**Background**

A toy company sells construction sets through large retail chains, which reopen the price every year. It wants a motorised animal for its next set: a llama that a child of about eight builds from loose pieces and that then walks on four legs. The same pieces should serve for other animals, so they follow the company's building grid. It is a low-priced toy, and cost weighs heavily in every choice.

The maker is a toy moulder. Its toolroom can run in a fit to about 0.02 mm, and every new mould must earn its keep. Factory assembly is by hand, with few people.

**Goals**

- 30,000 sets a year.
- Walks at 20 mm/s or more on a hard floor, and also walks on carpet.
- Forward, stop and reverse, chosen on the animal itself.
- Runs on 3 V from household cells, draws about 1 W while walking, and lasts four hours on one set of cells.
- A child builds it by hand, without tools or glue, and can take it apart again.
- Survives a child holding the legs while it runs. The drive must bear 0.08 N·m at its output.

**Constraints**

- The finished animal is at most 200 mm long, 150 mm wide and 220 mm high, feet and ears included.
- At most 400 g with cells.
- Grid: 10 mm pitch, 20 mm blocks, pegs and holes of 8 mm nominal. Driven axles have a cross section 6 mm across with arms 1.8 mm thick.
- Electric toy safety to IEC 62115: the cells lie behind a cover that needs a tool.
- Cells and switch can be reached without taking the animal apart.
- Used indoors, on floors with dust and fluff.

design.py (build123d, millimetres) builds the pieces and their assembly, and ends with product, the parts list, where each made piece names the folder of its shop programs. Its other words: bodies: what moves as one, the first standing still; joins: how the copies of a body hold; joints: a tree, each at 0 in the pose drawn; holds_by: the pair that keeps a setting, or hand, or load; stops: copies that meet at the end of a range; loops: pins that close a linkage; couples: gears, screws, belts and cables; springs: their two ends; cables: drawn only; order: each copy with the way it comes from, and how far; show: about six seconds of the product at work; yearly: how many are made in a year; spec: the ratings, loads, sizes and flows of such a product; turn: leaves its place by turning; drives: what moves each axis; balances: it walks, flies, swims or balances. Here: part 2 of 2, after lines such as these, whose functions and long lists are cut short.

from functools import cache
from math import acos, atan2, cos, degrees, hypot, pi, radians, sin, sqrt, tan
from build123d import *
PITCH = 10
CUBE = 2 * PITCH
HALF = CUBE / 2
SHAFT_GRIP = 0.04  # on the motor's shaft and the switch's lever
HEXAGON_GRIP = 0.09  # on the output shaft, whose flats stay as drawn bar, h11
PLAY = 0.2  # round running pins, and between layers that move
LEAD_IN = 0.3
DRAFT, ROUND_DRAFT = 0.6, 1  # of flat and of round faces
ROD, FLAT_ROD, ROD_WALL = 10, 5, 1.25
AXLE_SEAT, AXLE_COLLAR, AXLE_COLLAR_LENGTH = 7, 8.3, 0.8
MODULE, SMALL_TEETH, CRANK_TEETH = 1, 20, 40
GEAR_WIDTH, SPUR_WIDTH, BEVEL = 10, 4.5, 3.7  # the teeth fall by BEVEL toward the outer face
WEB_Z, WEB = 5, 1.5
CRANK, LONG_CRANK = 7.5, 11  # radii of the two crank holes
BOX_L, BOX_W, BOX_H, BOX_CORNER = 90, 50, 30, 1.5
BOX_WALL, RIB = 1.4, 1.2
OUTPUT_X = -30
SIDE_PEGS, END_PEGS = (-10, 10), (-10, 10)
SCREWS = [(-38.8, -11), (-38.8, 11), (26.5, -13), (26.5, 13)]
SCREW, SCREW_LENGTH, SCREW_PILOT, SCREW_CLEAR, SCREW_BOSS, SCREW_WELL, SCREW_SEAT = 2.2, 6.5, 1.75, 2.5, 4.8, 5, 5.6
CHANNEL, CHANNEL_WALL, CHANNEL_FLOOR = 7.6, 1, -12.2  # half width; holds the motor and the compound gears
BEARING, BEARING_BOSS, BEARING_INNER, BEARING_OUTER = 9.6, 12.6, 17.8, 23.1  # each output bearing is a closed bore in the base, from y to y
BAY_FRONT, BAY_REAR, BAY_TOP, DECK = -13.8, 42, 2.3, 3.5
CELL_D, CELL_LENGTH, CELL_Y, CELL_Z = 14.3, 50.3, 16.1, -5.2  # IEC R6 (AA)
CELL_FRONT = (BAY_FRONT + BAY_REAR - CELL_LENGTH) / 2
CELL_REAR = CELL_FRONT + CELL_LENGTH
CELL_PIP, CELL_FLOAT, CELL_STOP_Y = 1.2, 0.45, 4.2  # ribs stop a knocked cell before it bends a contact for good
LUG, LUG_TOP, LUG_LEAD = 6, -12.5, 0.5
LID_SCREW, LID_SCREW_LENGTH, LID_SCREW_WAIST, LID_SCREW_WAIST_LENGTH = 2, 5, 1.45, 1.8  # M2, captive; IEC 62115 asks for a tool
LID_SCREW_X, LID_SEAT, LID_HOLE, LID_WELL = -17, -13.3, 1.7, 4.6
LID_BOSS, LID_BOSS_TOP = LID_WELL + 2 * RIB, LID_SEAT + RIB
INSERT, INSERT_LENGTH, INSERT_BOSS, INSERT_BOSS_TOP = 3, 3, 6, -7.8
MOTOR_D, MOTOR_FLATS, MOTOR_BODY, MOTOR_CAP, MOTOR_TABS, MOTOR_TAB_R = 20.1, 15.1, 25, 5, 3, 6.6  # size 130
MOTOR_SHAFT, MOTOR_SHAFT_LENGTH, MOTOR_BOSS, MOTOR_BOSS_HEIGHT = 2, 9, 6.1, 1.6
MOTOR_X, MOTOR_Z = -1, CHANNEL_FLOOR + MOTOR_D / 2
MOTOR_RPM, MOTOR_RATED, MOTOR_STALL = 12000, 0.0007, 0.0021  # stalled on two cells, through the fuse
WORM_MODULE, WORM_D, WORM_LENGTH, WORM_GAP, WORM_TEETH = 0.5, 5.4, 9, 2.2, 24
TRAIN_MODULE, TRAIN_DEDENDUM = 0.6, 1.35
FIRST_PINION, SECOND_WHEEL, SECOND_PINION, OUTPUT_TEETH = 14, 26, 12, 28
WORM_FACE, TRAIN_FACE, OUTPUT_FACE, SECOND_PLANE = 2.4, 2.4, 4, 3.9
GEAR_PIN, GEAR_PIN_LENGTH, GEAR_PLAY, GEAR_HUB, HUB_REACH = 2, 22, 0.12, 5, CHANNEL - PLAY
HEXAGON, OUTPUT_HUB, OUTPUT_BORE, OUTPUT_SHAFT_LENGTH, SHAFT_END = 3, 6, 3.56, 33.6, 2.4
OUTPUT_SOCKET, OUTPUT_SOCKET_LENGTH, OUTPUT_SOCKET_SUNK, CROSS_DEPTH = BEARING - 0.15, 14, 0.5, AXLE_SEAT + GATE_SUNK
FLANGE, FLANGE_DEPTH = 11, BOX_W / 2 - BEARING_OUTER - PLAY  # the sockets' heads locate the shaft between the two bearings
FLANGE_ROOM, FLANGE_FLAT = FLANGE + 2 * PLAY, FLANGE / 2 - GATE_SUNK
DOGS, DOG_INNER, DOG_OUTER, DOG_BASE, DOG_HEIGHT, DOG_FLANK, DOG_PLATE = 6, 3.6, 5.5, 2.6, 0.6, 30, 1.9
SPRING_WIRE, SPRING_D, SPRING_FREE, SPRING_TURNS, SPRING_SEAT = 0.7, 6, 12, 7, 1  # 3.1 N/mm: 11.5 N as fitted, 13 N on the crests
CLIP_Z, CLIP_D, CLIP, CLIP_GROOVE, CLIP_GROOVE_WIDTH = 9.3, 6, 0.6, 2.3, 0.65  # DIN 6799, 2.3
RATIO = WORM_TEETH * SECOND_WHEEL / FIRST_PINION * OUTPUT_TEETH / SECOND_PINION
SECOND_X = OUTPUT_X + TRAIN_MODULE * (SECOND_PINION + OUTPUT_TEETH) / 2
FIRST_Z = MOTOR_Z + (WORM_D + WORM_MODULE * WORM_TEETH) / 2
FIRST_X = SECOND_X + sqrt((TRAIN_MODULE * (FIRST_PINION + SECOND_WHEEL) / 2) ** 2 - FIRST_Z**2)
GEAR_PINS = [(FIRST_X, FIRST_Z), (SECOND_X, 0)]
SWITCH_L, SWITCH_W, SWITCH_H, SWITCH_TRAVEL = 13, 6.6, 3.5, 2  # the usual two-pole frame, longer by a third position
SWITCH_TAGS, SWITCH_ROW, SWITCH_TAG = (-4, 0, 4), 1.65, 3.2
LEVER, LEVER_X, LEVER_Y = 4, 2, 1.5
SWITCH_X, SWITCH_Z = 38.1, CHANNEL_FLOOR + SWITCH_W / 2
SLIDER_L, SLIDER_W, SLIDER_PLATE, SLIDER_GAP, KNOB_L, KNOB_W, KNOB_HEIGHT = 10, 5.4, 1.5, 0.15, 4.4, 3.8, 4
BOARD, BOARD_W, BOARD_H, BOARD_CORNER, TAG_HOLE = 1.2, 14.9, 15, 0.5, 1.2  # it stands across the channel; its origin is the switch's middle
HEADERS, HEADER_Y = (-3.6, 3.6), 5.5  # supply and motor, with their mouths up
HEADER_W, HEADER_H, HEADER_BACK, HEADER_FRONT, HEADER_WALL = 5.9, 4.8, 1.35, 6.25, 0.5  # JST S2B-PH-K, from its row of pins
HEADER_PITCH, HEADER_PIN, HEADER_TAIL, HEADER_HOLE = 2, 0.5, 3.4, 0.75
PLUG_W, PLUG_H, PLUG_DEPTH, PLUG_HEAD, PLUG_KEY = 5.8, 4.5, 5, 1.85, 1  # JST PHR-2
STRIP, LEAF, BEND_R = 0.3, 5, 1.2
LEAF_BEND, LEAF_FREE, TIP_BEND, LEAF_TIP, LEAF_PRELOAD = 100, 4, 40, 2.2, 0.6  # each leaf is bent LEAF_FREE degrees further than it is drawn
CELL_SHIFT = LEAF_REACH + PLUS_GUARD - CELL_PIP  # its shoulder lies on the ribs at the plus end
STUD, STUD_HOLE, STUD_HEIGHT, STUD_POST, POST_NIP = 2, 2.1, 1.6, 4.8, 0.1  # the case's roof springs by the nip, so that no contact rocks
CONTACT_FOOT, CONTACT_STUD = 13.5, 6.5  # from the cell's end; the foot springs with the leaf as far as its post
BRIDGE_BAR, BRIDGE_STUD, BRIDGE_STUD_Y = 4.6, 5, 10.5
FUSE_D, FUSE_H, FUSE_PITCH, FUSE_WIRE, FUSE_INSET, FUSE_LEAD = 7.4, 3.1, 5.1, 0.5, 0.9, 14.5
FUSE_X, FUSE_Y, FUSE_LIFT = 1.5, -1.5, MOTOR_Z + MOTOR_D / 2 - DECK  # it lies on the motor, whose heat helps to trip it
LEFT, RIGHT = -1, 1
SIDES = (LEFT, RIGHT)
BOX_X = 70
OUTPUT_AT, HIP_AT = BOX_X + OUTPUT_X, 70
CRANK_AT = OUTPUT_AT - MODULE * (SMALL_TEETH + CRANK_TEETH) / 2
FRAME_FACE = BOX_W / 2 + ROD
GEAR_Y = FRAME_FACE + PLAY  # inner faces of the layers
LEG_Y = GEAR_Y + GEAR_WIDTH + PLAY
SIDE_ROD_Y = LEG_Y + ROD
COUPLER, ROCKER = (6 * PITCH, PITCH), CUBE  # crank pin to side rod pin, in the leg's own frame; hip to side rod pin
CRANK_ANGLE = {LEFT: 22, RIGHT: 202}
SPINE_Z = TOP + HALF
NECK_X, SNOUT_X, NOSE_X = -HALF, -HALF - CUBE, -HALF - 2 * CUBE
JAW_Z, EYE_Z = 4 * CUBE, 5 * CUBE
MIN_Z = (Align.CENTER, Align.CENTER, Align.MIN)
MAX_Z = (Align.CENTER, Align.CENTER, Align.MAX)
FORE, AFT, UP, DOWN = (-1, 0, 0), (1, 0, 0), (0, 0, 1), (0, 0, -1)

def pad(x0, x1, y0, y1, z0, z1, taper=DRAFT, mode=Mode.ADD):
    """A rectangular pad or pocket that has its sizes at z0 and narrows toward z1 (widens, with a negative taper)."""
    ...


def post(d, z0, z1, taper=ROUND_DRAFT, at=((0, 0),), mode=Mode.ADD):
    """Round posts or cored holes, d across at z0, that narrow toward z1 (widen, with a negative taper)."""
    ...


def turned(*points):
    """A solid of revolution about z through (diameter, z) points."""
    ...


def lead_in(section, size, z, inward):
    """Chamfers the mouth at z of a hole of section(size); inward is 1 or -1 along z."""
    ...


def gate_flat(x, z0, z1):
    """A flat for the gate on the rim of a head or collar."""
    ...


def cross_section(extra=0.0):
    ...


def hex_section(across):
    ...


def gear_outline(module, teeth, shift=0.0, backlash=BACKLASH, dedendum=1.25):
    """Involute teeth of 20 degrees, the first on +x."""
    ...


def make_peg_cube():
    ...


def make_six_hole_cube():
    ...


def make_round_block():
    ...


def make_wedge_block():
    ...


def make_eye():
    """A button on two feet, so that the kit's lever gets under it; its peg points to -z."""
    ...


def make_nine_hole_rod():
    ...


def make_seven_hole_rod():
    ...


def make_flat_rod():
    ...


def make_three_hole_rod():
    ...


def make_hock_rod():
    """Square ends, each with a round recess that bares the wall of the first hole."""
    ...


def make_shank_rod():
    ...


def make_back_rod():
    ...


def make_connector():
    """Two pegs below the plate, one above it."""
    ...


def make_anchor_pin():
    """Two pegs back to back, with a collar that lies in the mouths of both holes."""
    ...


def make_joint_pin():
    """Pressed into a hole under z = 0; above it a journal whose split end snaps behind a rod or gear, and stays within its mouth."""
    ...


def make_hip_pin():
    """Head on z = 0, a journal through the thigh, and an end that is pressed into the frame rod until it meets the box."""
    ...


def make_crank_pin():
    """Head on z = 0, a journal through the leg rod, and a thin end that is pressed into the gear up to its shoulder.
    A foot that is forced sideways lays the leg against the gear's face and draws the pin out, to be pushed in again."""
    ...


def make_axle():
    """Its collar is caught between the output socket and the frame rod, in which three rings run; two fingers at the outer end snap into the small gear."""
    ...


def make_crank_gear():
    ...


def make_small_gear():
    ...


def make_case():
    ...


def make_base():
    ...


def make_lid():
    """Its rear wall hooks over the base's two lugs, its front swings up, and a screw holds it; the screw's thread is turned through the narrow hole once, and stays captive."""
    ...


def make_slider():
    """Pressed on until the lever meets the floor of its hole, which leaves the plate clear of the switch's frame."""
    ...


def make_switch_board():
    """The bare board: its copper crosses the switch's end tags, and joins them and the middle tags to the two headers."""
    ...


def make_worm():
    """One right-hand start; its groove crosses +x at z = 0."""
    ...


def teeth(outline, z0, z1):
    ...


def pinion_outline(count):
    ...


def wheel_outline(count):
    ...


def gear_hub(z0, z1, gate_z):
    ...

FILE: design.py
@cache
def make_first_gear():
    """The worm's wheel and the first pinion."""
    with BuildPart() as gear:
        teeth(gear_outline(WORM_MODULE, WORM_TEETH, backlash=0.35), -WORM_FACE / 2, WORM_FACE / 2)
        teeth(pinion_outline(FIRST_PINION), WORM_FACE / 2, SECOND_PLANE + TRAIN_FACE + 0.3)
        gear_hub(-WORM_FACE / 2, SECOND_PLANE + TRAIN_FACE + 0.3, -HUB_REACH)
    return gear.part


@cache
def make_second_gear():
    with BuildPart() as gear:
        teeth(wheel_outline(SECOND_WHEEL), SECOND_PLANE, SECOND_PLANE + TRAIN_FACE)
        teeth(pinion_outline(SECOND_PINION), -OUTPUT_FACE / 2 - 0.4, SECOND_PLANE)
        gear_hub(-OUTPUT_FACE / 2 - 0.4, SECOND_PLANE + TRAIN_FACE, HUB_REACH)
    return gear.part


def dogs(inner, outer, height):
    """The clutch's ridges, standing on the output gear's -z face."""
    with BuildPart(mode=Mode.PRIVATE) as ridge:
        with BuildSketch(Plane.YZ.offset(inner)):
            with Locations((0, -OUTPUT_FACE / 2)):
                Trapezoid(DOG_BASE, height, DOG_FLANK, rotation=180, align=(Align.CENTER, Align.MIN))
        extrude(amount=outer - inner)
    with BuildPart(mode=Mode.PRIVATE) as ridges:
        with PolarLocations(0, DOGS):
            add(ridge.part)
    return ridges.part


@cache
def make_output_gear():
    """Free on the corners of the hexagon; the spring in its cup presses its ridges into the clutch hub."""
    top, web = OUTPUT_FACE / 2, WEB - OUTPUT_FACE / 2
    with BuildPart() as gear:
        teeth(wheel_outline(OUTPUT_TEETH), -top, top)
        post(TRAIN_MODULE * (OUTPUT_TEETH - 8), top, web, mode=Mode.SUBTRACT)
        post(SPRING_D + 1.8, top, web, -ROUND_DRAFT)
        post(SPRING_D + PLAY, SPRING_SEAT, top, -ROUND_DRAFT, mode=Mode.SUBTRACT)
        add(dogs(DOG_INNER, DOG_OUTER, DOG_HEIGHT))
        add(turned((0, -top), (OUTPUT_BORE + 2 * LEAD_IN, -top), (OUTPUT_BORE, LEAD_IN - top), (OUTPUT_BORE, top), (0, top)), mode=Mode.SUBTRACT)
    return gear.part


@cache
def make_clutch_hub():
    """Keyed on the hexagon; its grooves take the gear's ridges on their flanks, before the faces meet."""
    top = -OUTPUT_FACE / 2 - 0.1
    with BuildPart() as hub:
        post(2 * DOG_OUTER + PLAY, top - DOG_PLATE, top)
        post(OUTPUT_HUB, -CLIP_Z, top - DOG_PLATE, -ROUND_DRAFT)
        add(dogs(DOG_INNER - PLAY, DOG_OUTER + 1, DOG_HEIGHT + 0.1), mode=Mode.SUBTRACT)
        extrude(hex_section(HEXAGON + SHAFT_GRIP), -CLIP_Z, mode=Mode.SUBTRACT)
        lead_in(hex_section, HEXAGON + SHAFT_GRIP, -CLIP_Z, 1)
    return hub.part


@cache
def make_output_shaft():
    """Hexagon bar with chamfered ends and two grooves for DIN 6799 clips."""
    end, wall = OUTPUT_SHAFT_LENGTH / 2, CLIP_Z + CLIP
    half = [(CLIP_D, wall - CLIP_GROOVE_WIDTH), (CLIP_GROOVE, wall - CLIP_GROOVE_WIDTH), (CLIP_GROOVE, wall), (CLIP_D, wall), (CLIP_D, end - (CLIP_D - SHAFT_END) / 2), (SHAFT_END, end), (0, end)]
    with BuildPart() as shaft:
        extrude(hex_section(HEXAGON), end, both=True)
        add(turned(*[(d, -z) for d, z in reversed(half)], *half), mode=Mode.INTERSECT)
    return shaft.part


@cache
def make_output_socket():
    """Its head just under the case's face at z = 0: the kit's axle goes in here. It is pressed through its bearing until the hexagon meets the floor at its other end."""
    floor, journal, end = (BOX_W - OUTPUT_SHAFT_LENGTH) / 2, BOX_W / 2 - BEARING_INNER, -OUTPUT_SOCKET_LENGTH
    with BuildPart() as cup:
        add(turned((0, -OUTPUT_SOCKET_SUNK), (FLANGE, -OUTPUT_SOCKET_SUNK), (FLANGE, -FLANGE_DEPTH), (OUTPUT_SOCKET, -FLANGE_DEPTH), (OUTPUT_SOCKET, -journal),
                   (OUTPUT_SOCKET - 0.8, -floor), (OUTPUT_HUB + 0.4, -floor - 1), (OUTPUT_HUB + 0.2, end), (0, end)))
        gate_flat(FLANGE_FLAT, -FLANGE_DEPTH, 0)
        extrude(cross_section(), -CROSS_DEPTH, mode=Mode.SUBTRACT)
        lead_in(cross_section, 0, -OUTPUT_SOCKET_SUNK, -1)
        extrude(Pos(Z=-floor) * hex_section(HEXAGON - HEXAGON_GRIP), floor + end, mode=Mode.SUBTRACT)
        lead_in(hex_section, HEXAGON - HEXAGON_GRIP, end, 1)
    return cup.part


# ---- Contacts: the foot lies on z = 0 and runs to +x from the cell's end at x = 0


def leaf_path():
    """The straight length from the foot's bend to the crest's, and the x at which the foot's bend begins."""
    lean = radians(LEAF_BEND - 90)
    outer = BEND_R + STRIP
    length = (DECK - CELL_Z - BEND_R - (BEND_R + outer) * sin(lean)) / cos(lean)
    return length, LEAF_PRELOAD - outer + (BEND_R + outer) * cos(lean) - length * sin(lean)


def leaf(foot):
    length, start = leaf_path()
    middle = BEND_R + STRIP / 2
    with BuildPart(mode=Mode.PRIVATE) as strip:
        with BuildSketch(Plane.XZ):
            with BuildLine():
                flat = Line((foot, STRIP / 2), (start, STRIP / 2))
                root = JernArc(flat @ 1, flat % 1, middle, LEAF_BEND)
                arm = PolarLine(root @ 1, length, direction=root % 1)
                crest = JernArc(arm @ 1, arm % 1, middle, -TIP_BEND)
                PolarLine(crest @ 1, LEAF_TIP, direction=crest % 1)
            trace(line_width=STRIP)
        extrude(amount=LEAF / 2, both=True)
    return strip.part


@cache
def make_cell_contact():
    with BuildPart() as contact:
        add(leaf(CONTACT_FOOT))
        with Locations((CONTACT_STUD, 0, STRIP)):
            Hole(STUD_HOLE / 2, STRIP)
    return contact.part


@cache
def make_bridge_contact():
    with BuildPart() as bridge:
        with Locations((0, -CELL_Y), (0, CELL_Y)):
            add(leaf(BRIDGE_STUD))
        with Locations((BRIDGE_STUD, 0)):
            Box(BRIDGE_BAR, 2 * CELL_Y + LEAF, STRIP, align=MIN_Z)
        with Locations(*[(BRIDGE_STUD, s * BRIDGE_STUD_Y, STRIP) for s in SIDES]):
            Hole(STUD_HOLE / 2, STRIP)
    return bridge.part


# ---- Bought parts


def make_motor():
    with BuildPart() as motor:
        for less, z0, z1 in ((0, 0, MOTOR_CAP - MOTOR_BODY), (1, MOTOR_CAP - MOTOR_BODY, -MOTOR_BODY)):  # can, end cap
            with BuildSketch(Plane.XY.offset(z0)):
                Circle((MOTOR_D - less) / 2)
                Rectangle(MOTOR_D + 1, MOTOR_FLATS - less, mode=Mode.INTERSECT)
            extrude(amount=z1 - z0)
        fillet(motor.edges().group_by(Axis.Z)[-1], 0.9)
        Cylinder(MOTOR_BOSS / 2, MOTOR_BOSS_HEIGHT, align=MIN_Z)
        Cylinder(MOTOR_SHAFT / 2 + 0.02, 2 * MOTOR_BOSS_HEIGHT + 2, mode=Mode.SUBTRACT)
        with Locations((0, 0, -MOTOR_BODY)):
            Cylinder(MOTOR_BOSS / 2, MOTOR_TABS / 2, align=MAX_Z)
            with GridLocations(2 * MOTOR_TAB_R, 0, 2, 1):
                Box(0.4, 2, MOTOR_TABS, align=MAX_Z)
    return motor.part


def make_motor_shaft():
    inside = MOTOR_BOSS_HEIGHT + 0.9
    return turned((0, -inside), (MOTOR_SHAFT, -inside), (MOTOR_SHAFT, MOTOR_SHAFT_LENGTH - 0.2), (MOTOR_SHAFT - 0.4, MOTOR_SHAFT_LENGTH), (0, MOTOR_SHAFT_LENGTH))


def make_capacitor():
    with BuildPart() as capacitor:
        Cylinder(1.15, 4)
        Cylinder(0.25, 2 * MOTOR_TAB_R - 0.4)
    return capacitor.part


def make_fuse():
    """A disc with a lead from each face; the lower one, on y = 0, is bent down onto the contact."""
    low, high, foot = FUSE_LIFT + FUSE_INSET, FUSE_LIFT + FUSE_H - FUSE_INSET, STRIP + FUSE_WIRE / 2
    with BuildPart() as fuse:
        with Locations((0, -FUSE_PITCH / 2, FUSE_LIFT)):
            Cylinder(FUSE_D / 2, FUSE_H, align=MIN_Z)
        fillet(fuse.edges().filter_by(GeomType.CIRCLE), FUSE_WIRE)
        with BuildLine() as kinked:
            FilletPolyline((0, 0, low), (-0.4 * FUSE_LEAD, 0, low), (-0.6 * FUSE_LEAD, 0, foot), (-FUSE_LEAD, 0, foot), radius=2 * FUSE_WIRE)
        with BuildSketch(Plane.YZ):
            with Locations((0, low)):
                Circle(FUSE_WIRE / 2)
        sweep(path=kinked.wire())
        with Locations((0, -FUSE_PITCH, high)):
            Cylinder(FUSE_WIRE / 2, FUSE_LEAD, rotation=(0, -90, 0), align=MIN_Z)
    return fuse.part


def make_spring():
    """As fitted, with ground ends."""
    length = CLIP_Z - SPRING_SEAT
    with BuildPart() as spring:
        with BuildLine():
            coil = Helix(length / SPRING_TURNS, length, (SPRING_D - SPRING_WIRE) / 2)
        with BuildSketch(Plane(coil @ 0, z_dir=coil % 0)):
            Circle(SPRING_WIRE / 2)
        sweep(path=coil, is_frenet=True)
        Box(CUBE, CUBE, length, align=MIN_Z, mode=Mode.INTERSECT)
    return spring.part


def make_clip():
    with BuildPart() as clip:
        with BuildSketch():
            Circle(CLIP_D / 2)
            Circle(CLIP_GROOVE / 2, mode=Mode.SUBTRACT)
            Rectangle(CLIP_D, CLIP_GROOVE - 0.3, align=(Align.MIN, Align.CENTER), mode=Mode.SUBTRACT)
        extrude(amount=CLIP)
    return clip.part


def make_switch():
    with BuildPart() as switch:
        Box(SWITCH_L, SWITCH_W, SWITCH_H, align=MIN_Z)
        with Locations((0, 0, SWITCH_H)):
            Box(LEVER_X + 2 * SWITCH_TRAVEL + 0.2, LEVER_Y + 0.2, 2, mode=Mode.SUBTRACT)
        with Locations(*[(x, s * SWITCH_ROW) for x in SWITCH_TAGS for s in SIDES]):
            Box(1, 0.4, SWITCH_TAG, align=MAX_Z)
    return switch.part


def make_switch_lever():
    with BuildPart() as lever:
        with Locations((0, 0, SWITCH_H - 0.95)):
            Box(LEVER_X, LEVER_Y, LEVER + 0.95, align=MIN_Z)
    return lever.part


def make_header():
    """On the board at z = 0, with its pins on y = 0 and its mouth toward +y; a slot in its roof takes the plug's key."""
    floor = HEADER_FRONT - PLUG_DEPTH
    with BuildPart() as header:
        pad(-HEADER_W / 2, HEADER_W / 2, -HEADER_BACK, HEADER_FRONT, 0, HEADER_H, 0)
        pad(HEADER_WALL - HEADER_W / 2, HEADER_W / 2 - HEADER_WALL, floor, HEADER_FRONT, HEADER_WALL, HEADER_H - HEADER_WALL, 0, Mode.SUBTRACT)
        pad(-PLUG_KEY / 2 - 0.1, PLUG_KEY / 2 + 0.1, floor, HEADER_FRONT, HEADER_WALL, HEADER_H, 0, Mode.SUBTRACT)
        with GridLocations(HEADER_PITCH, 0, 2, 1):
            Box(HEADER_PIN, HEADER_PIN, HEADER_TAIL, align=MAX_Z)
    return header.part


def make_plug():
    """As it sits in its header, tight on its flanks."""
    floor, half, low = HEADER_FRONT - PLUG_DEPTH, (HEADER_W + SHAFT_GRIP) / 2 - HEADER_WALL, (HEADER_H - PLUG_H) / 2
    with BuildPart() as plug:
        pad(-half, half, floor, HEADER_FRONT, HEADER_WALL, HEADER_H - HEADER_WALL, 0)
        chamfer(plug.edges().group_by(Axis.Y)[0], LEAD_IN)
        pad(-PLUG_KEY / 2, PLUG_KEY / 2, floor + 1, HEADER_FRONT, HEADER_H / 2, low + PLUG_H, 0)
        pad(-PLUG_W / 2, PLUG_W / 2, HEADER_FRONT, HEADER_FRONT + PLUG_HEAD, low, low + PLUG_H, 0)
    return plug.part


def make_cell():
    top = CELL_LENGTH - CELL_PIP
    return turned((0, 0), (CELL_D - 0.8, 0), (CELL_D, 0.5), (CELL_D, top - 0.5), (CELL_D - 0.8, top), (5.1, top), (5.1, CELL_LENGTH), (0, CELL_LENGTH))


def make_gear_pin():
    return turned((0, 0), (GEAR_PIN - 0.4, 0), (GEAR_PIN, 0.2), (GEAR_PIN, GEAR_PIN_LENGTH - 0.2), (GEAR_PIN - 0.4, GEAR_PIN_LENGTH), (0, GEAR_PIN_LENGTH))


def make_screw():
    with BuildPart() as screw:
        add(turned((0, -SCREW_LENGTH), (0.4, -SCREW_LENGTH), (SCREW, 1.8 - SCREW_LENGTH), (SCREW, 0), (4.2, 0), (4.2, 1.05), (2.8, 1.8), (0, 1.8)))
        with Locations((0, 0, 1.8)):
            with PolarLocations(0, 2, angular_range=180):
                Box(2.2, 0.5, 2, mode=Mode.SUBTRACT)
    return screw.part


def make_lid_screw():
    """An ISO 7045 head; the shank under it is thinner than the thread."""
    waist, tip = -LID_SCREW_WAIST_LENGTH, -LID_SCREW_LENGTH
    with BuildPart() as screw:
        add(turned((0, tip), (1.5, tip), (LID_SCREW, tip + 0.25), (LID_SCREW, waist), (LID_SCREW_WAIST, waist), (LID_SCREW_WAIST, 0), (4, 0), (4, 0.7), (2.4, 1.6), (0, 1.6)))
        with Locations((0, 0, 1.6)):
            with PolarLocations(0, 2, angular_range=180):
                Box(2, 0.5, 2, mode=Mode.SUBTRACT)
    return screw.part


def make_insert():
    return turned((LID_SCREW, 0), (INSERT, 0), (INSERT, -INSERT_LENGTH), (LID_SCREW, -INSERT_LENGTH))


# ---- The linkage


def linkage(angle):
    """For a crank angle: the crank pin, and the angles of the front and the rear leg (positive swings a foot rearward)."""
    pin = CRANK_AT + CRANK * cos(radians(angle)), CRANK * sin(radians(angle))
    reach, span = hypot(*COUPLER), hypot(HIP_AT - pin[0], pin[1])
    rise = atan2(-pin[1], HIP_AT - pin[0]) + acos((reach**2 + span**2 - ROCKER**2) / (2 * reach * span))
    joint = pin[0] + reach * cos(rise), pin[1] + reach * sin(rise)
    return pin, degrees(rise - atan2(COUPLER[1], COUPLER[0])), degrees(atan2(HIP_AT - joint[0], joint[1]))


def meshed(angle, count, mate, toward):
    """The angle of a wheel of mate teeth that lies in the direction toward from a wheel of count teeth at angle."""
    return toward + 180 - (180 - (toward - angle) * count) / mate


POSE = {s: linkage(CRANK_ANGLE[s]) for s in SIDES}
FRONT = {s: Pos(POSE[s][0][0], 0, POSE[s][0][1]) * Rot(Y=-POSE[s][1]) for s in SIDES}  # about the crank pin
REAR = {s: Pos(HIP_AT, 0, 0) * Rot(Y=-POSE[s][2]) for s in SIDES}  # about the hip
FOOT = (-PITCH, 0, -5 * PITCH)
LEVEL = ROD / 2 - (FRONT[RIGHT] * Pos(FOOT)).position.Z  # of the axles above the floor
BODY = Pos(Z=LEVEL)
BOX = BODY * Pos(X=BOX_X)
FRONT, REAR = ({s: BODY * legs[s] for s in SIDES} for legs in (FRONT, REAR))

OUTPUT_ANGLE = meshed(CRANK_ANGLE[LEFT], CRANK_TEETH, SMALL_TEETH, 0)
SECOND_ANGLE = meshed(OUTPUT_ANGLE, OUTPUT_TEETH, SECOND_PINION, 0)
FIRST_ANGLE = meshed(SECOND_ANGLE, SECOND_WHEEL, FIRST_PINION, degrees(atan2(FIRST_Z, FIRST_X - SECOND_X)))
WORM_ANGLE = 360 * (MOTOR_X - WORM_GAP - FIRST_X) / (pi * WORM_MODULE) - (FIRST_ANGLE - 270) * WORM_TEETH


def way(side):
    return (0, side, 0)


def at(point, z_dir, x_dir=None, on=BODY):
    return on * Location(Plane(origin=point, x_dir=x_dir, z_dir=z_dir))


def block(point, peg_way, socket_way=None, on=BODY):
    """A block with its peg (or open face) and, if it is shaped, its socket turned the given ways."""
    across = -Vector(socket_way) if socket_way else Vector(UP if peg_way[0] else AFT)
    return at(point, -Vector(peg_way), across, on)


def wheel(x, y, z, side, angle, on=BODY):
    return at((x, y, z), way(side), (cos(radians(angle)), 0, sin(radians(angle))), on)


def spot(on, *point):
    return [round(v, 3) for v in (on * Pos(*point)).position]


MOTOR = at((MOTOR_X, 0, MOTOR_Z), FORE, UP, BOX)
OUTPUT = wheel(OUTPUT_X, 0, 0, RIGHT, OUTPUT_ANGLE, BOX)
SWITCH = at((SWITCH_X, 0, SWITCH_Z), AFT, way(RIGHT), BOX)
THIGH_Y = GEAR_Y + HALF
NAPE_Z = SPINE_Z + HALF + ROD / 2

if __name__ == "__main__":
    cube, six_hole, rounded, wedge = make_peg_cube(), make_six_hole_cube(), make_round_block(), make_wedge_block()
    anchor, joint_pin = make_anchor_pin(), make_joint_pin()
    assembly = Compound(children=[
        BOX * make_base(),  # Base-1
        BOX * make_case(),  # Case-1
        BOX * make_lid(),  # Lid-1
        *[at((x, y, SCREW_SEAT), DOWN, AFT, BOX) * make_screw() for x, y in SCREWS],  # Screw
        at((LID_SCREW_X, 0, LID_BOSS_TOP), DOWN, AFT, BOX) * make_insert(),  # Insert-1
        at((LID_SCREW_X, 0, LID_SEAT), DOWN, AFT, BOX) * make_lid_screw(),  # Lid screw-1
        MOTOR * make_motor(),  # Motor-1
        MOTOR * make_motor_shaft(),  # Motor shaft-1
        MOTOR * Pos(Z=WORM_GAP) * Rot(Z=-WORM_ANGLE) * make_worm(),  # Worm-1
        BOX * Pos(MOTOR_X + MOTOR_BODY + MOTOR_TABS - 0.3, 0, MOTOR_Z) * make_capacitor(),  # Capacitor-1
        wheel(FIRST_X, 0, FIRST_Z, RIGHT, FIRST_ANGLE, BOX) * make_first_gear(),  # First gear-1
        wheel(SECOND_X, 0, 0, RIGHT, SECOND_ANGLE, BOX) * make_second_gear(),  # Second gear-1
        *[wheel(x, -GEAR_PIN_LENGTH / 2, z, RIGHT, 0, BOX) * make_gear_pin() for x, z in GEAR_PINS],  # Gear pin
        OUTPUT * make_output_gear(),  # Output gear-1
        OUTPUT * make_output_shaft(),  # Output shaft-1
        OUTPUT * make_clutch_hub(),  # Clutch hub-1
        OUTPUT * Pos(Z=SPRING_SEAT) * make_spring(),  # Clutch spring-1
        *[wheel(OUTPUT_X, s * CLIP_Z, 0, s, 90, BOX) * make_clip() for s in SIDES],  # Clip
        *[wheel(OUTPUT_X, s * BOX_W / 2, 0, s, OUTPUT_ANGLE, BOX) * make_output_socket() for s in SIDES],  # Output socket
        SWITCH * Pos(Z=-BOARD) * make_switch_board(),  # Switch board-1
        *[SWITCH * Pos(x, HEADER_Y) * make_header() for x in HEADERS],  # Header
        *[SWITCH * Pos(x, HEADER_Y) * make_plug() for x in HEADERS],  # Plug
        SWITCH * make_switch(),  # Switch-1
        SWITCH * make_switch_lever(),  # Switch lever-1
        SWITCH * Pos(Z=SWITCH_H + SLIDER_GAP) * make_slider(),  # Slider-1
        *[BOX * Pos(CELL_FRONT, s * CELL_Y, DECK) * make_cell_contact() for s in SIDES],  # Cell contact
        at((CELL_REAR, 0, DECK), UP, FORE, BOX) * make_bridge_contact(),  # Bridge contact-1
        at((FUSE_X, FUSE_Y, DECK), UP, way(RIGHT), BOX) * make_fuse(),  # Fuse-1
        at((CELL_REAR + CELL_SHIFT, -CELL_Y, CELL_Z), FORE, UP, BOX) * make_cell(),  # Cell-1
        at((CELL_FRONT - CELL_SHIFT, CELL_Y, CELL_Z), AFT, UP, BOX) * make_cell(),  # Cell-2
        # Frame and gears
        *[at((CRANK_AT + 4 * PITCH, s * (FRAME_FACE - ROD / 2), 0), way(s), AFT) * make_nine_hole_rod() for s in SIDES],  # Frame rod
        *[wheel(OUTPUT_AT, s * (BOX_W / 2 - AXLE_SEAT), 0, s, OUTPUT_ANGLE) * make_axle() for s in SIDES],  # Axle
        *[wheel(OUTPUT_AT, s * GEAR_Y, 0, s, OUTPUT_ANGLE) * make_small_gear() for s in SIDES],  # Small gear
        *[wheel(CRANK_AT, s * FRAME_FACE, 0, s, 0) * joint_pin for s in SIDES],  # Joint pin
        *[wheel(CRANK_AT, s * GEAR_Y, 0, s, CRANK_ANGLE[s]) * make_crank_gear() for s in SIDES],  # Crank gear
        # Back
        *[block((x, 0, SPINE_Z), peg_way) * cube for x, peg_way in ((10, AFT), (30, AFT), (50, DOWN), (70, AFT))],  # Blue cube
        block((90, 0, SPINE_Z), DOWN) * cube,  # White cube-1
        *[block((x, s * CUBE, SPINE_Z), way(-s), DOWN) * rounded for x in (10, 30) for s in SIDES],  # Blue round block
        *[block((50, s * CUBE, SPINE_Z), way(-s), DOWN) * wedge for s in SIDES],  # Wedge block
        *[block((x, s * CUBE, SPINE_Z), way(-s), DOWN) * rounded for x in (70, 90) for s in SIDES],  # White round block
        block((110, 0, SPINE_Z), FORE, DOWN) * rounded,  # White round block-5
        at((40, 0, NAPE_Z), UP, AFT) * make_back_rod(),  # Back rod-1
        at((60, 0, SPINE_Z), AFT) * anchor,  # Anchor pin-1
        *[at((x, 0, SPINE_Z + HALF), UP) * anchor for x in (30, 50)],  # Anchor pin
        # Neck and chest
        *[block((NECK_X, 0, k * CUBE), DOWN) * cube for k in (1, 2)],  # White cube
        *[block((NECK_X, 0, k * CUBE), DOWN) * cube for k in (3, 4)],  # Blue cube
        block((NECK_X, 0, 0), AFT, UP) * rounded,  # White round block-6
        at((FLAT_ROD / 2, 0, NAPE_Z + 3 * PITCH), AFT, UP) * make_flat_rod(),  # Flat rod-1
        at((FLAT_ROD + ROD / 2, 0, NAPE_Z + PITCH), AFT, UP) * make_three_hole_rod(),  # Three-hole rod-1
        *[at((0, 0, z), AFT) * anchor for z in (2 * CUBE, JAW_Z)],  # Anchor pin
        *[at((FLAT_ROD, 0, NAPE_Z + k * PITCH), AFT) * anchor for k in (1, 2)],  # Anchor pin
        at((FLAT_ROD + ROD, 0, NAPE_Z), AFT) * anchor,  # Anchor pin-8
        at((FLAT_ROD / 2, 0, 0), AFT, way(RIGHT)) * make_flat_rod(),  # Flat rod-2
        at((ROD / 2, 0, PITCH), AFT, way(RIGHT)) * make_seven_hole_rod(),  # Seven-hole rod-1
        *[at((-ROD / 2, s * CUBE, PITCH), FORE, UP) * make_three_hole_rod() for s in SIDES],  # Three-hole rod
        *[at((0, s * CUBE, 0), AFT) * anchor for s in SIDES],  # Anchor pin
        *[at((0, s * CUBE, PITCH), FORE, way(RIGHT)) * joint_pin for s in SIDES],  # Joint pin
        # Head
        block((SNOUT_X, 0, JAW_Z), AFT) * cube,  # White cube-4
        block((SNOUT_X, 0, EYE_Z), DOWN) * cube,  # White cube-5
        block((NOSE_X, 0, JAW_Z), AFT, UP) * rounded,  # White round block-7
        block((NOSE_X, 0, EYE_Z), AFT, DOWN) * rounded,  # White round block-8
        block((SNOUT_X, 0, JAW_Z - CUBE), UP, AFT) * wedge,  # Wedge block-3
        *[block((SNOUT_X, s * CUBE, JAW_Z), way(-s), AFT) * rounded for s in SIDES],  # Blue round block
        *[block((NECK_X, s * CUBE, JAW_Z), way(-s), UP) * rounded for s in SIDES],  # Blue round block
        *[block((NECK_X, s * CUBE, EYE_Z + CUBE), DOWN, FORE) * rounded for s in SIDES],  # Blue round block
        *[block((NECK_X, s * CUBE, EYE_Z), way(-s)) * six_hole for s in SIDES],  # Six-hole cube
        *[at((NECK_X, s * CUBE, JAW_Z + HALF), UP) * anchor for s in SIDES],  # Anchor pin

        *[at((NECK_X - HALF, s * CUBE, EYE_Z), FORE, way(RIGHT)) * make_eye() for s in SIDES],  # Eye
        # Front legs
        *[at((x, s * (LEG_Y + ROD / 2), -2 * PITCH), way(s), UP, FRONT[s]) * make_seven_hole_rod() for s in SIDES for x in (-PITCH, 0)],  # Seven-hole rod
        *[at((3 * PITCH, s * (SIDE_ROD_Y + ROD / 2), PITCH), way(s), AFT, FRONT[s]) * make_nine_hole_rod() for s in SIDES],  # Side rod
        *[at((x, s * SIDE_ROD_Y, PITCH), way(s), AFT, FRONT[s]) * anchor for s in SIDES for x in (-PITCH, 0)],  # Anchor pin
        *[at((-PITCH / 2, s * LEG_Y, FOOT[2]), way(-s), AFT, FRONT[s]) * make_connector() for s in SIDES],  # Connector
        *[at((0, s * SIDE_ROD_Y, 0), way(s), AFT, FRONT[s]) * make_crank_pin() for s in SIDES],  # Crank pin
        # Rear legs
        *[block((0, s * THIGH_Y, z), way(-s), on=REAR[s]) * six_hole for s in SIDES for z in (0, ROCKER)],  # Six-hole cube
        *[at((HALF + ROD / 2, s * THIGH_Y, HALF), AFT, UP, REAR[s]) * make_three_hole_rod() for s in SIDES],  # Three-hole rod
        *[at((PITCH, s * THIGH_Y, -HALF - ROD / 2), DOWN, AFT, REAR[s]) * make_hock_rod() for s in SIDES],  # Hock rod
        *[at((2 * PITCH, s * THIGH_Y, -HALF - ROD - 1.5 * PITCH), way(s), UP, REAR[s]) * make_shank_rod() for s in SIDES],  # Shank rod
        *[at((x, s * THIGH_Y, z), axis, None, REAR[s]) * anchor for s in SIDES for x, z, axis in ((0, HALF, UP), (HALF, 0, AFT), (HALF, ROCKER, AFT), (0, -HALF, UP), (2 * PITCH, -HALF - ROD, UP))],  # Anchor pin
        *[at((0, s * (GEAR_Y + CUBE), ROCKER), way(s), AFT, REAR[s]) * joint_pin for s in SIDES],  # Joint pin
        *[wheel(HIP_AT, s * (GEAR_Y + CUBE), 0, s, 90) * make_hip_pin() for s in SIDES],  # Hip pin
        # Two rods tie the lower chest bar to the box's front pegs
        *[at((FLAT_ROD + ROD / 2 + k * ROD, 0, 0), AFT, way(RIGHT)) * make_three_hole_rod() for k in (0, 1)],  # Three-hole rod
        *[at((FLAT_ROD + k * ROD, y, 0), AFT) * anchor for k in (0, 1) for y in END_PEGS],  # Anchor pin
    ])


# ---- The product

BLUE, WHITE, GREY, BLACK, YELLOW = "#a3bdca plastic", "#efede8 plastic", "#7f7f82 plastic", "#1d1e21 plastic", "#d9c81e plastic"
POM = "acetal (POM)"
MOTOR_NAME = f"small brushed DC motor 130, 3 V, {MOTOR_RPM} rpm"
SWITCH_NAME = "slide switch DPDT on-off-on, 13 x 6.6, 2 mm travel, lever 4, 6 V 1.5 A"


def made(folder, finish, material="ABS", **more):
    return {"folder": folder, "material": material, "finish": finish, **more}


def copies(name, *numbers):
    return [f"{name}-{n}" for n in numbers]


def put(names, way_in, travel=12):
    return {"put": [names] if isinstance(names, str) else names, "from": [round(v, 4) for v in way_in], "travel": travel}


def meshed_in(name, *moves):
    """A gear that comes down beside its mate and is moved into mesh; the moves lead from its place outward."""
    return {"put": [name], "path": [[round(v, 3) for v in move] for move in moves]}


def group(name, first, *steps):
    return {"group": name, "steps": [{"put": [first] if isinstance(first, str) else first}, *steps]}


def hinge(name, on, moves, point, axis=(0, -1, 0), **more):
    return {"name": name, "type": "hinge", "on": on, "moves": moves, "at": point, "axis": list(axis), **more}


def lead(colour, *points, d=1.0):
    return {"d": d, "finish": f"{colour} plastic", "through": [["body", spot(BOX, *p), list(heading)] for p, heading in points]}


def flank(side):
    """Bodies, joints, joins and steps of one side's gears and legs."""
    n, name = (1, "left") if side == LEFT else (2, "right")
    out, inward = way(side), way(-side)
    frame_rod, axle, small, gear, side_rod, connector, crank_pin, hock, shank, hip_pin, cup = (
        f"{piece}-{n}" for piece in ("Frame rod", "Axle", "Small gear", "Crank gear", "Side rod", "Connector", "Crank pin", "Hock rod", "Shank rod", "Hip pin", "Output socket"))
    gear_pin, rod_pin, tie = f"Joint pin-{n}", f"Joint pin-{n + 4}", f"Three-hole rod-{n + 3}"
    legs, leg_pins = copies("Seven-hole rod", 2 * n, 2 * n + 1), copies("Anchor pin", 11 + 2 * n, 12 + 2 * n)
    hip, thigh = copies("Six-hole cube", 2 * n + 1, 2 * n + 2)
    between, tie_low, tie_high, knee, ankle = copies("Anchor pin", *range(12 + 5 * n, 17 + 5 * n))
    along = lambda *v: Vector(spot(REAR[side], *v)) - Vector(spot(REAR[side], 0, 0, 0))
    return {
        "bodies": {f"{name} crank": [gear, crank_pin], f"{name} front leg": [*legs, *leg_pins, side_rod, connector],
                   f"{name} rear leg": [hip, thigh, tie, hock, shank, rod_pin, between, tie_low, tie_high, knee, ankle]},
        "joints": [hinge(f"{name} crank", "body", f"{name} crank", spot(BODY, CRANK_AT, side * (GEAR_Y + GEAR_WIDTH / 2), 0)),
                   hinge(f"{name} hip", "body", f"{name} rear leg", spot(REAR[side], 0, side * THIGH_Y, 0)),
                   hinge(f"{name} side rod", f"{name} rear leg", f"{name} front leg", spot(REAR[side], 0, side * (SIDE_ROD_Y + ROD / 2), ROCKER))],
        "loops": [{"between": [f"{name} front leg", f"{name} crank"], "at": spot(FRONT[side], 0, side * (LEG_Y + ROD / 2), 0), "axis": [0, 1, 0]}],
        "couples": [{"follows": f"{name} crank", "drive": "output", "ratio": -SMALL_TEETH / CRANK_TEETH, "between": [gear, small]}],
        "press": [(cup, "Output shaft-1"), (frame_rod, "Case-1"), (gear_pin, frame_rod), (crank_pin, gear), (hip_pin, frame_rod), (rod_pin, thigh),
                  *[(pin, piece) for pin, leg in zip(leg_pins, legs) for piece in (leg, side_rod)], *[(connector, leg) for leg in legs],
                  (between, hip), (between, thigh), (tie_low, hip), (tie_low, tie), (tie_high, thigh), (tie_high, tie), (knee, hip), (knee, hock), (ankle, hock), (ankle, shank)],
        "snap": [(small, axle), (gear, gear_pin), (side_rod, rod_pin)],
        "gears": [put(axle, out), put(frame_rod, out, 30), put(small, out), put(gear_pin, out), put(gear, out)],
        "legs": [group(f"{name} rear leg", hip, put(between, along(*UP)), put(thigh, along(*UP)), put([tie_low, tie_high], along(*AFT)), put(tie, along(*AFT)),
                       put(knee, along(*DOWN)), put(hock, along(*DOWN)), put(ankle, along(*DOWN)), put(shank, along(*DOWN)), put(rod_pin, out)),
                 put(f"@{name} rear leg", out, 35), put(hip_pin, out, 35),
                 group(f"{name} front leg", side_rod, put(leg_pins, inward), put(legs[0], inward), put(legs[1], inward), put(connector, inward)),
                 put(f"@{name} front leg", out, 30), put(crank_pin, out, 30)],
    }


def pressed_in(steps):
    """Steps and joins for pieces that are pushed on one by one: (copy, the way it comes from, the copies that grip it)."""
    return [put(name, way_in) for name, way_in, *_ in steps], [(name, other) for name, _, *others in steps for other in others]


def pair(name, first, hosts, way_in=None):
    """The left and the right copy of a piece, each pushed onto its host; sideways, unless a way is given."""
    return [(f"{name}-{first + k}", way_in or way(s), hosts[k % len(hosts)]) for k, s in enumerate(SIDES)]


FLANKS = [flank(s) for s in SIDES]
both = lambda key: [item for side in FLANKS for item in side[key]]

BACK_STEPS, BACK_JOINS = pressed_in([
    ("Blue cube-2", FORE, "Blue cube-3"), ("Blue cube-1", FORE, "Blue cube-2"), ("Anchor pin-1", AFT, "Blue cube-3"), ("Blue cube-4", AFT, "Anchor pin-1"),
    ("White cube-1", AFT, "Blue cube-4"), ("White round block-5", AFT, "White cube-1"),
    *pair("Blue round block", 1, ["Blue cube-1"]), *pair("Blue round block", 3, ["Blue cube-2"]), *pair("Wedge block", 1, ["Blue cube-3"]),
    *pair("White round block", 1, ["Blue cube-4"]), *pair("White round block", 3, ["White cube-1"]),
    ("Anchor pin-2", UP, "Blue cube-2"), ("Anchor pin-3", UP, "Blue cube-3"), ("Back rod-1", UP, "Anchor pin-2", "Anchor pin-3"), ("Anchor pin-8", FORE, "Back rod-1")])
HEAD_STEPS, HEAD_JOINS = pressed_in([
    ("White cube-4", FORE, "Blue cube-6"), ("White cube-5", UP, "White cube-4"), ("White round block-7", FORE, "White cube-4"), ("White round block-8", FORE, "White cube-5"), ("Wedge block-3", DOWN, "White cube-4"),
    *pair("Blue round block", 5, ["White cube-4"]), *pair("Blue round block", 7, ["Blue cube-6"]),
    *pair("Anchor pin", 11, copies("Blue round block", 7, 8), UP), *pair("Six-hole cube", 1, copies("Anchor pin", 11, 12), UP),
    *pair("Blue round block", 9, copies("Six-hole cube", 1, 2), UP), *pair("Eye", 1, copies("Six-hole cube", 1, 2), FORE)])
NECK_STEPS, NECK_JOINS = pressed_in([
    ("White cube-3", UP, "White cube-2"), ("Blue cube-5", UP, "White cube-3"), ("White round block-6", DOWN, "White cube-2"), ("@head", UP),
    ("Anchor pin-4", AFT, "White cube-3"), ("Anchor pin-5", AFT, "Blue cube-6"), ("Flat rod-1", AFT, "Anchor pin-4", "Anchor pin-5"),
    ("Anchor pin-6", AFT, "Flat rod-1"), ("Anchor pin-7", AFT, "Flat rod-1"), ("Three-hole rod-1", AFT, "Anchor pin-6", "Anchor pin-7"),
    ("Flat rod-2", AFT, "White round block-6"), *pair("Anchor pin", 9, ["Flat rod-2"], FORE),
    *pair("Three-hole rod", 2, copies("Anchor pin", 9, 10), FORE)])
TIE_STEPS, TIE_JOINS = pressed_in([
    ("Three-hole rod-7", FORE, "Case-1"), *pair("Anchor pin", 29, ["Three-hole rod-7"], FORE),
    ("Three-hole rod-6", FORE, *copies("Anchor pin", 29, 30)), *pair("Anchor pin", 27, ["Three-hole rod-6"], FORE)])
PRESSED = [*both("press"), *BACK_JOINS, *HEAD_JOINS, *NECK_JOINS, *TIE_JOINS, ("Blue cube-3", "Case-1"), ("White cube-1", "Case-1"), ("Blue cube-6", "Blue cube-5"),
           ("Three-hole rod-1", "Anchor pin-8"), ("Flat rod-2", "Anchor pin-27"), ("Flat rod-2", "Anchor pin-28"), ("Joint pin-3", "Seven-hole rod-1"), ("Joint pin-4", "Seven-hole rod-1"),
           ("Worm-1", "Motor shaft-1"), ("Slider-1", "Switch lever-1"), ("Insert-1", "Base-1"),
           *[(f"Gear pin-{n}", "Base-1") for n in (1, 2)], *[(f"Plug-{n}", f"Header-{n}") for n in (1, 2)]]
SNAPPED = [*both("snap"), ("Joint pin-3", "Three-hole rod-2"), ("Joint pin-4", "Three-hole rod-3")]

SOLDERED = [("Capacitor-1", "Motor-1"), ("Fuse-1", "Cell contact-1"), *[(name, "Switch board-1") for name in ("Switch-1", "Header-1", "Header-2")]]

TAB_X = MOTOR_X + MOTOR_BODY + MOTOR_TABS
PLUG_X, PLUG_TOP, LEAD_BEND = SWITCH_X + HEADER_H / 2, SWITCH_Z + HEADER_Y + HEADER_FRONT + PLUG_HEAD, 3.7
PLUS_Y, MINUS_Y, UPPER_Y, LOWER_Y = (y + s * HEADER_PITCH / 2 for y in HEADERS for s in SIDES)
MESH_DEPTH = 2.5 * TRAIN_MODULE


def into_plug(y):
    """A lead's last two points: over the bridge contact and the board, and down into its plug."""
    return ((PLUG_X - LEAD_BEND, y, PLUG_TOP + LEAD_BEND), AFT), ((PLUG_X, y, PLUG_TOP), DOWN)


product = {
    "name": "Motorised llama walker, built from a construction kit",
    "yearly": 30000,
    "pieces": {
        "Blue cube": made("peg_cube", BLUE), "White cube": made("peg_cube", WHITE), "Six-hole cube": made("six_hole_cube", BLUE),
        "Blue round block": made("round_block", BLUE), "White round block": made("round_block", WHITE), "Wedge block": made("wedge_block", BLUE),
        "Eye": made("eye", WHITE),
        "Frame rod": made("nine_hole_rod", BLUE), "Side rod": made("nine_hole_rod", BLUE), "Seven-hole rod": made("seven_hole_rod", BLUE),
        "Flat rod": made("flat_rod", BLUE), "Three-hole rod": made("three_hole_rod", BLUE), "Hock rod": made("hock_rod", BLUE),
        "Shank rod": made("shank_rod", BLUE), "Back rod": made("back_rod", BLUE), "Connector": made("connector", BLUE),
        "Anchor pin": made("anchor_pin", BLACK, POM), "Joint pin": made("joint_pin", GREY, POM), "Hip pin": made("hip_pin", GREY, POM),
        "Crank pin": made("crank_pin", GREY, POM), "Axle": made("axle", GREY, POM),
        "Small gear": made("small_gear", GREY, POM), "Crank gear": made("crank_gear", GREY, "PA6"),
        "Case": made("case", BLACK), "Base": made("base", BLACK), "Lid": made("lid", BLACK), "Slider": made("slider", YELLOW),
        "Worm": made("worm", WHITE, POM), "First gear": made("first_gear", WHITE, "PA6"), "Second gear": made("second_gear", WHITE, POM),
        "Output gear": made("output_gear", WHITE, "PA6"), "Clutch hub": made("clutch_hub", WHITE, POM), "Output socket": made("output_socket", YELLOW, POM),
        "Output shaft": made("output_shaft", "steel", "free-cutting steel 11SMnPb30"),
        "Cell contact": made("cell_contact", "nickel", "spring steel", flexible=True),
        "Bridge contact": made("bridge_contact", "nickel", "spring steel", flexible=True),
        "Switch board": made("switch_board", "green plastic", "FR4"),
        "Header": {"bought": "JST PH header S2B-PH-K, 2 ways, side entry, 2 A", "material": "plastic", "finish": WHITE, "grams": 0.15},
        "Plug": {"bought": "JST PH plug PHR-2, 2 ways, with crimp contacts, 2 A", "material": "plastic", "finish": WHITE, "grams": 0.1},
        "Motor": {"bought": MOTOR_NAME, "material": "steel", "finish": "zinc steel", "grams": 16.6},
        "Motor shaft": {"bought": MOTOR_NAME, "material": "steel", "finish": "steel", "grams": 0.27},
        "Switch": {"bought": SWITCH_NAME, "material": "steel", "finish": "zinc steel", "grams": 0.7},
        "Switch lever": {"bought": SWITCH_NAME, "material": POM, "finish": "black plastic", "grams": 0.04},
        "Capacitor": {"bought": "ceramic capacitor 100 nF 50 V, axial leads", "material": "ceramic", "finish": "#d8a040 plastic", "grams": 0.1},
        "Fuse": {"bought": "resettable PTC fuse, radial, 0.9 A hold, 1.8 A trip, 30 V", "material": "plastic", "finish": "#c9a227 plastic", "grams": 0.3},
        "Clutch spring": {"bought": f"compression spring {SPRING_WIRE} x {SPRING_D} x {SPRING_FREE}, music wire, ends ground", "material": "spring steel", "finish": "steel", "grams": 0.35},
        "Clip": {"bought": f"DIN6799 {CLIP_GROOVE}"},
        "Gear pin": {"bought": f"ISO2338 {GEAR_PIN}x{GEAR_PIN_LENGTH}"},
        "Screw": {"bought": f"TAPPING {SCREW}x{SCREW_LENGTH}"},
        "Lid screw": {"bought": f"captive pan head screw M{LID_SCREW} x {LID_SCREW_LENGTH}, cross recess, waisted shank", "material": "steel", "finish": "zinc steel", "grams": 0.22,
                      "threads": [{"male": True, "d": LID_SCREW, "pitch": 0.4, "from": [0, 0, -LID_SCREW_WAIST_LENGTH], "to": [0, 0, -LID_SCREW_LENGTH]}]},
        "Insert": {"bought": f"INSERT M{LID_SCREW}x{INSERT_LENGTH}"},
        "Cell": {"bought": "CELL AA", "grams": 23},
    },
    "bodies": {
        "body": ["Base-1", "Case-1"],
        "rotor": ["Motor shaft-1", "Worm-1"], "first gear": ["First gear-1"], "second gear": ["Second gear-1"],
        "output": ["Output shaft-1", "Output gear-1", "Clutch hub-1", "Clutch spring-1", *copies("Clip", 1, 2), *copies("Output socket", 1, 2), *copies("Axle", 1, 2), *copies("Small gear", 1, 2)],
        "slider": ["Switch lever-1", "Slider-1"],
        **FLANKS[0]["bodies"], **FLANKS[1]["bodies"],
    },
    "joins": [*[[*names, "press"] for names in PRESSED], *[[*names, "snap"] for names in SNAPPED], *[[*names, "solder"] for names in SOLDERED]],
    "joints": [
        hinge("output", "body", "output", spot(BOX, OUTPUT_X, 0, 0)),
        hinge("second gear", "body", "second gear", spot(BOX, SECOND_X, 0, 0)),
        hinge("first gear", "body", "first gear", spot(BOX, FIRST_X, 0, FIRST_Z)),
        hinge("rotor", "body", "rotor", spot(MOTOR, 0, 0, 0), FORE),
        *both("joints"),
        {"name": "switch", "type": "slide", "on": "body", "moves": "slider", "at": spot(SWITCH, 0, 0, SWITCH_H), "axis": [0, 1, 0], "range": [-SWITCH_TRAVEL, SWITCH_TRAVEL],
         "holds_by": ["Switch lever-1", "Switch-1"]},
    ],
    "stops": [{"joint": "switch", "at": s * SWITCH_TRAVEL, "between": ["Switch lever-1", "Switch-1"]} for s in SIDES],
    "loops": both("loops"),
    "springs": [{"copy": "Clutch spring-1", "from": ["output", spot(OUTPUT, 0, 0, SPRING_SEAT)], "to": ["output", spot(OUTPUT, 0, 0, CLIP_Z)]}],
    "couples": [
        {"follows": "first gear", "drive": "rotor", "ratio": 1 / WORM_TEETH, "between": ["First gear-1", "Worm-1"]},
        {"follows": "second gear", "drive": "first gear", "ratio": -FIRST_PINION / SECOND_WHEEL, "between": ["Second gear-1", "First gear-1"]},
        {"follows": "output", "drive": "second gear", "ratio": -SECOND_PINION / OUTPUT_TEETH, "between": ["Output gear-1", "Second gear-1"]},
        *both("couples"),
    ],
    # 104:1 to the output sockets and 208:1 to the cranks: 115 and 58 rpm free, about 86 and 43 walking.
    # Walking asks 0.02 N m of the output on average and 0.044 at most, which is 0.5 and 1.2 mN m of the motor at 35% efficiency.
    "drives": [{"joint": "rotor", "by": ["Motor-1", "Motor shaft-1"], "rated": MOTOR_RATED, "peak": MOTOR_STALL, "speed": MOTOR_RPM * 6}],
    "balances": True,
    # One rail: 3 V from two AA cells in series over the bridge contact; 0.4 to 0.5 A walking, up to 1 A with the legs held and the clutch slipping, 1.3 A stalled. The fuse guards against a short; cold, it trips surely only at 1.8 A, so whether it trips in time in a stall is to be tested.
    # Plus: left contact, PTC fuse, red lead, plug 1. Minus: right contact, black lead, plug 1.
    # The board's copper crosses the switch's end tags, so that it reverses; its middle tags feed plug 2 and the motor (yellow, blue), which has 100 nF across it.
    # The switch's middle position is the stop. There is no brake or sensor.
    "cables": [
        lead("red", ((FUSE_X + FUSE_PITCH + 0.6, FUSE_Y - FUSE_LEAD + 1, DECK + FUSE_LIFT + FUSE_H - FUSE_INSET), (0.5, 1, 0)), ((13, -CHANNEL - 0.7, 7), AFT), ((20.5, -CHANNEL, 6.5), (1, 0.2, 0)), ((28, PLUS_Y - 0.6, 7), (1, 0.2, 0.15)), *into_plug(PLUS_Y)),
        lead("black", ((CELL_FRONT + CONTACT_FOOT, CELL_Y, DECK + 0.7), AFT), ((14, CELL_Y - 3, 5.5), (1, -0.5, 0.15)), ((22, 6, 7.4), (1, -1, 0.1)), ((29.5, -1.4, 8), (1, -0.5, 0.1)), *into_plug(MINUS_Y)),
        lead("yellow", ((TAB_X, 0, MOTOR_Z + MOTOR_TAB_R), (1, 0.4, 0.3)), *into_plug(UPPER_Y)),
        lead("blue", ((TAB_X, 0, MOTOR_Z - MOTOR_TAB_R), (1, 0.8, 0.4)), ((30, LOWER_Y, -2), UP), ((30.5, LOWER_Y, 3.5), (0.25, 0, 1)), *into_plug(LOWER_Y)),
    ],
    # All soldering is done on the bench: the board, the motor with its leads and plug, and the two front contacts with fuse, leads and plug. Teeth, pins, bearings and the clutch's ridges are greased.
    "order": [
        {"put": ["Base-1"]}, put("Insert-1", DOWN),
        group("motor", ["Motor-1", "Motor shaft-1"], put("Worm-1", FORE), put("Capacitor-1", AFT)), put("@motor", UP, 30),
        # One axle at a time: each is held in mesh while its pin is pressed in flush, or its two sockets are pressed on.
        put("First gear-1", UP, 20), put("Gear pin-1", way(LEFT), 40),
        meshed_in("Second gear-1", Vector(SECOND_X - FIRST_X, 0, -FIRST_Z).normalized() * MESH_DEPTH, (-2.5, 0, 0), (0, 0, 30)), put("Gear pin-2", way(LEFT), 40),
        group("clutch", "Output shaft-1", put("Clip-1", DOWN), put("Clutch hub-1", way(RIGHT), 30), put("Output gear-1", way(RIGHT), 25), put("Clutch spring-1", way(RIGHT), 20), put("Clip-2", DOWN)),
        meshed_in("@clutch", (-MESH_DEPTH, 0, 0), (0, 0, 30)), *[put(f"Output socket-{n}", way(s), 16) for n, s in enumerate(SIDES, 1)],
        group("board", "Switch board-1", put(["Switch-1", "Switch lever-1"], AFT), put(copies("Header", 1, 2), AFT), put("Slider-1", AFT)), put("@board", UP, 25),
        group("plus contact", "Cell contact-1", put("Fuse-1", UP)), put("@plus contact", UP, 20), put(["Cell contact-2", "Bridge contact-1"], UP, 20), put(copies("Plug", 1, 2), UP),
        put("Case-1", UP, 35), put(copies("Screw", 1, 2, 3, 4), DOWN, 30),
        # From here on the work is done at home.
        put(copies("Cell", 1, 2), DOWN, 20),
        {"put": ["Lid-1"], "path": [[2, 0, 0], [0, 0, -20]], "turn": {"at": spot(BOX, BOX_L / 2 - BOX_WALL / 2, 0, LUG_TOP), "axis": [0, -1, 0], "angle": 6}}, put("Lid screw-1", DOWN),
        *both("gears"),
        *TIE_STEPS,
        group("back", "Blue cube-3", *BACK_STEPS), put("@back", UP),
        group("head", "Blue cube-6", *HEAD_STEPS),
        group("chest bar", "Seven-hole rod-1", put(copies("Joint pin", 3, 4), FORE)),
        group("neck", "White cube-2", *NECK_STEPS, put("@chest bar", AFT)), put("@neck", FORE, 30),
        *both("legs"),
    ],
    "show": [{"move": {"switch": SWITCH_TRAVEL}, "seconds": 0.4}, {"move": {"rotor": -2880 * RATIO}, "seconds": 5.1, "steady": True}, {"move": {"switch": 0}, "seconds": 0.4}],
    "spec": {"grams": 300, "volts": 3, "watts": 1, "run_hours": 4, "loads": [{"joint": "output", "newton_metres": 0.08}]},
}
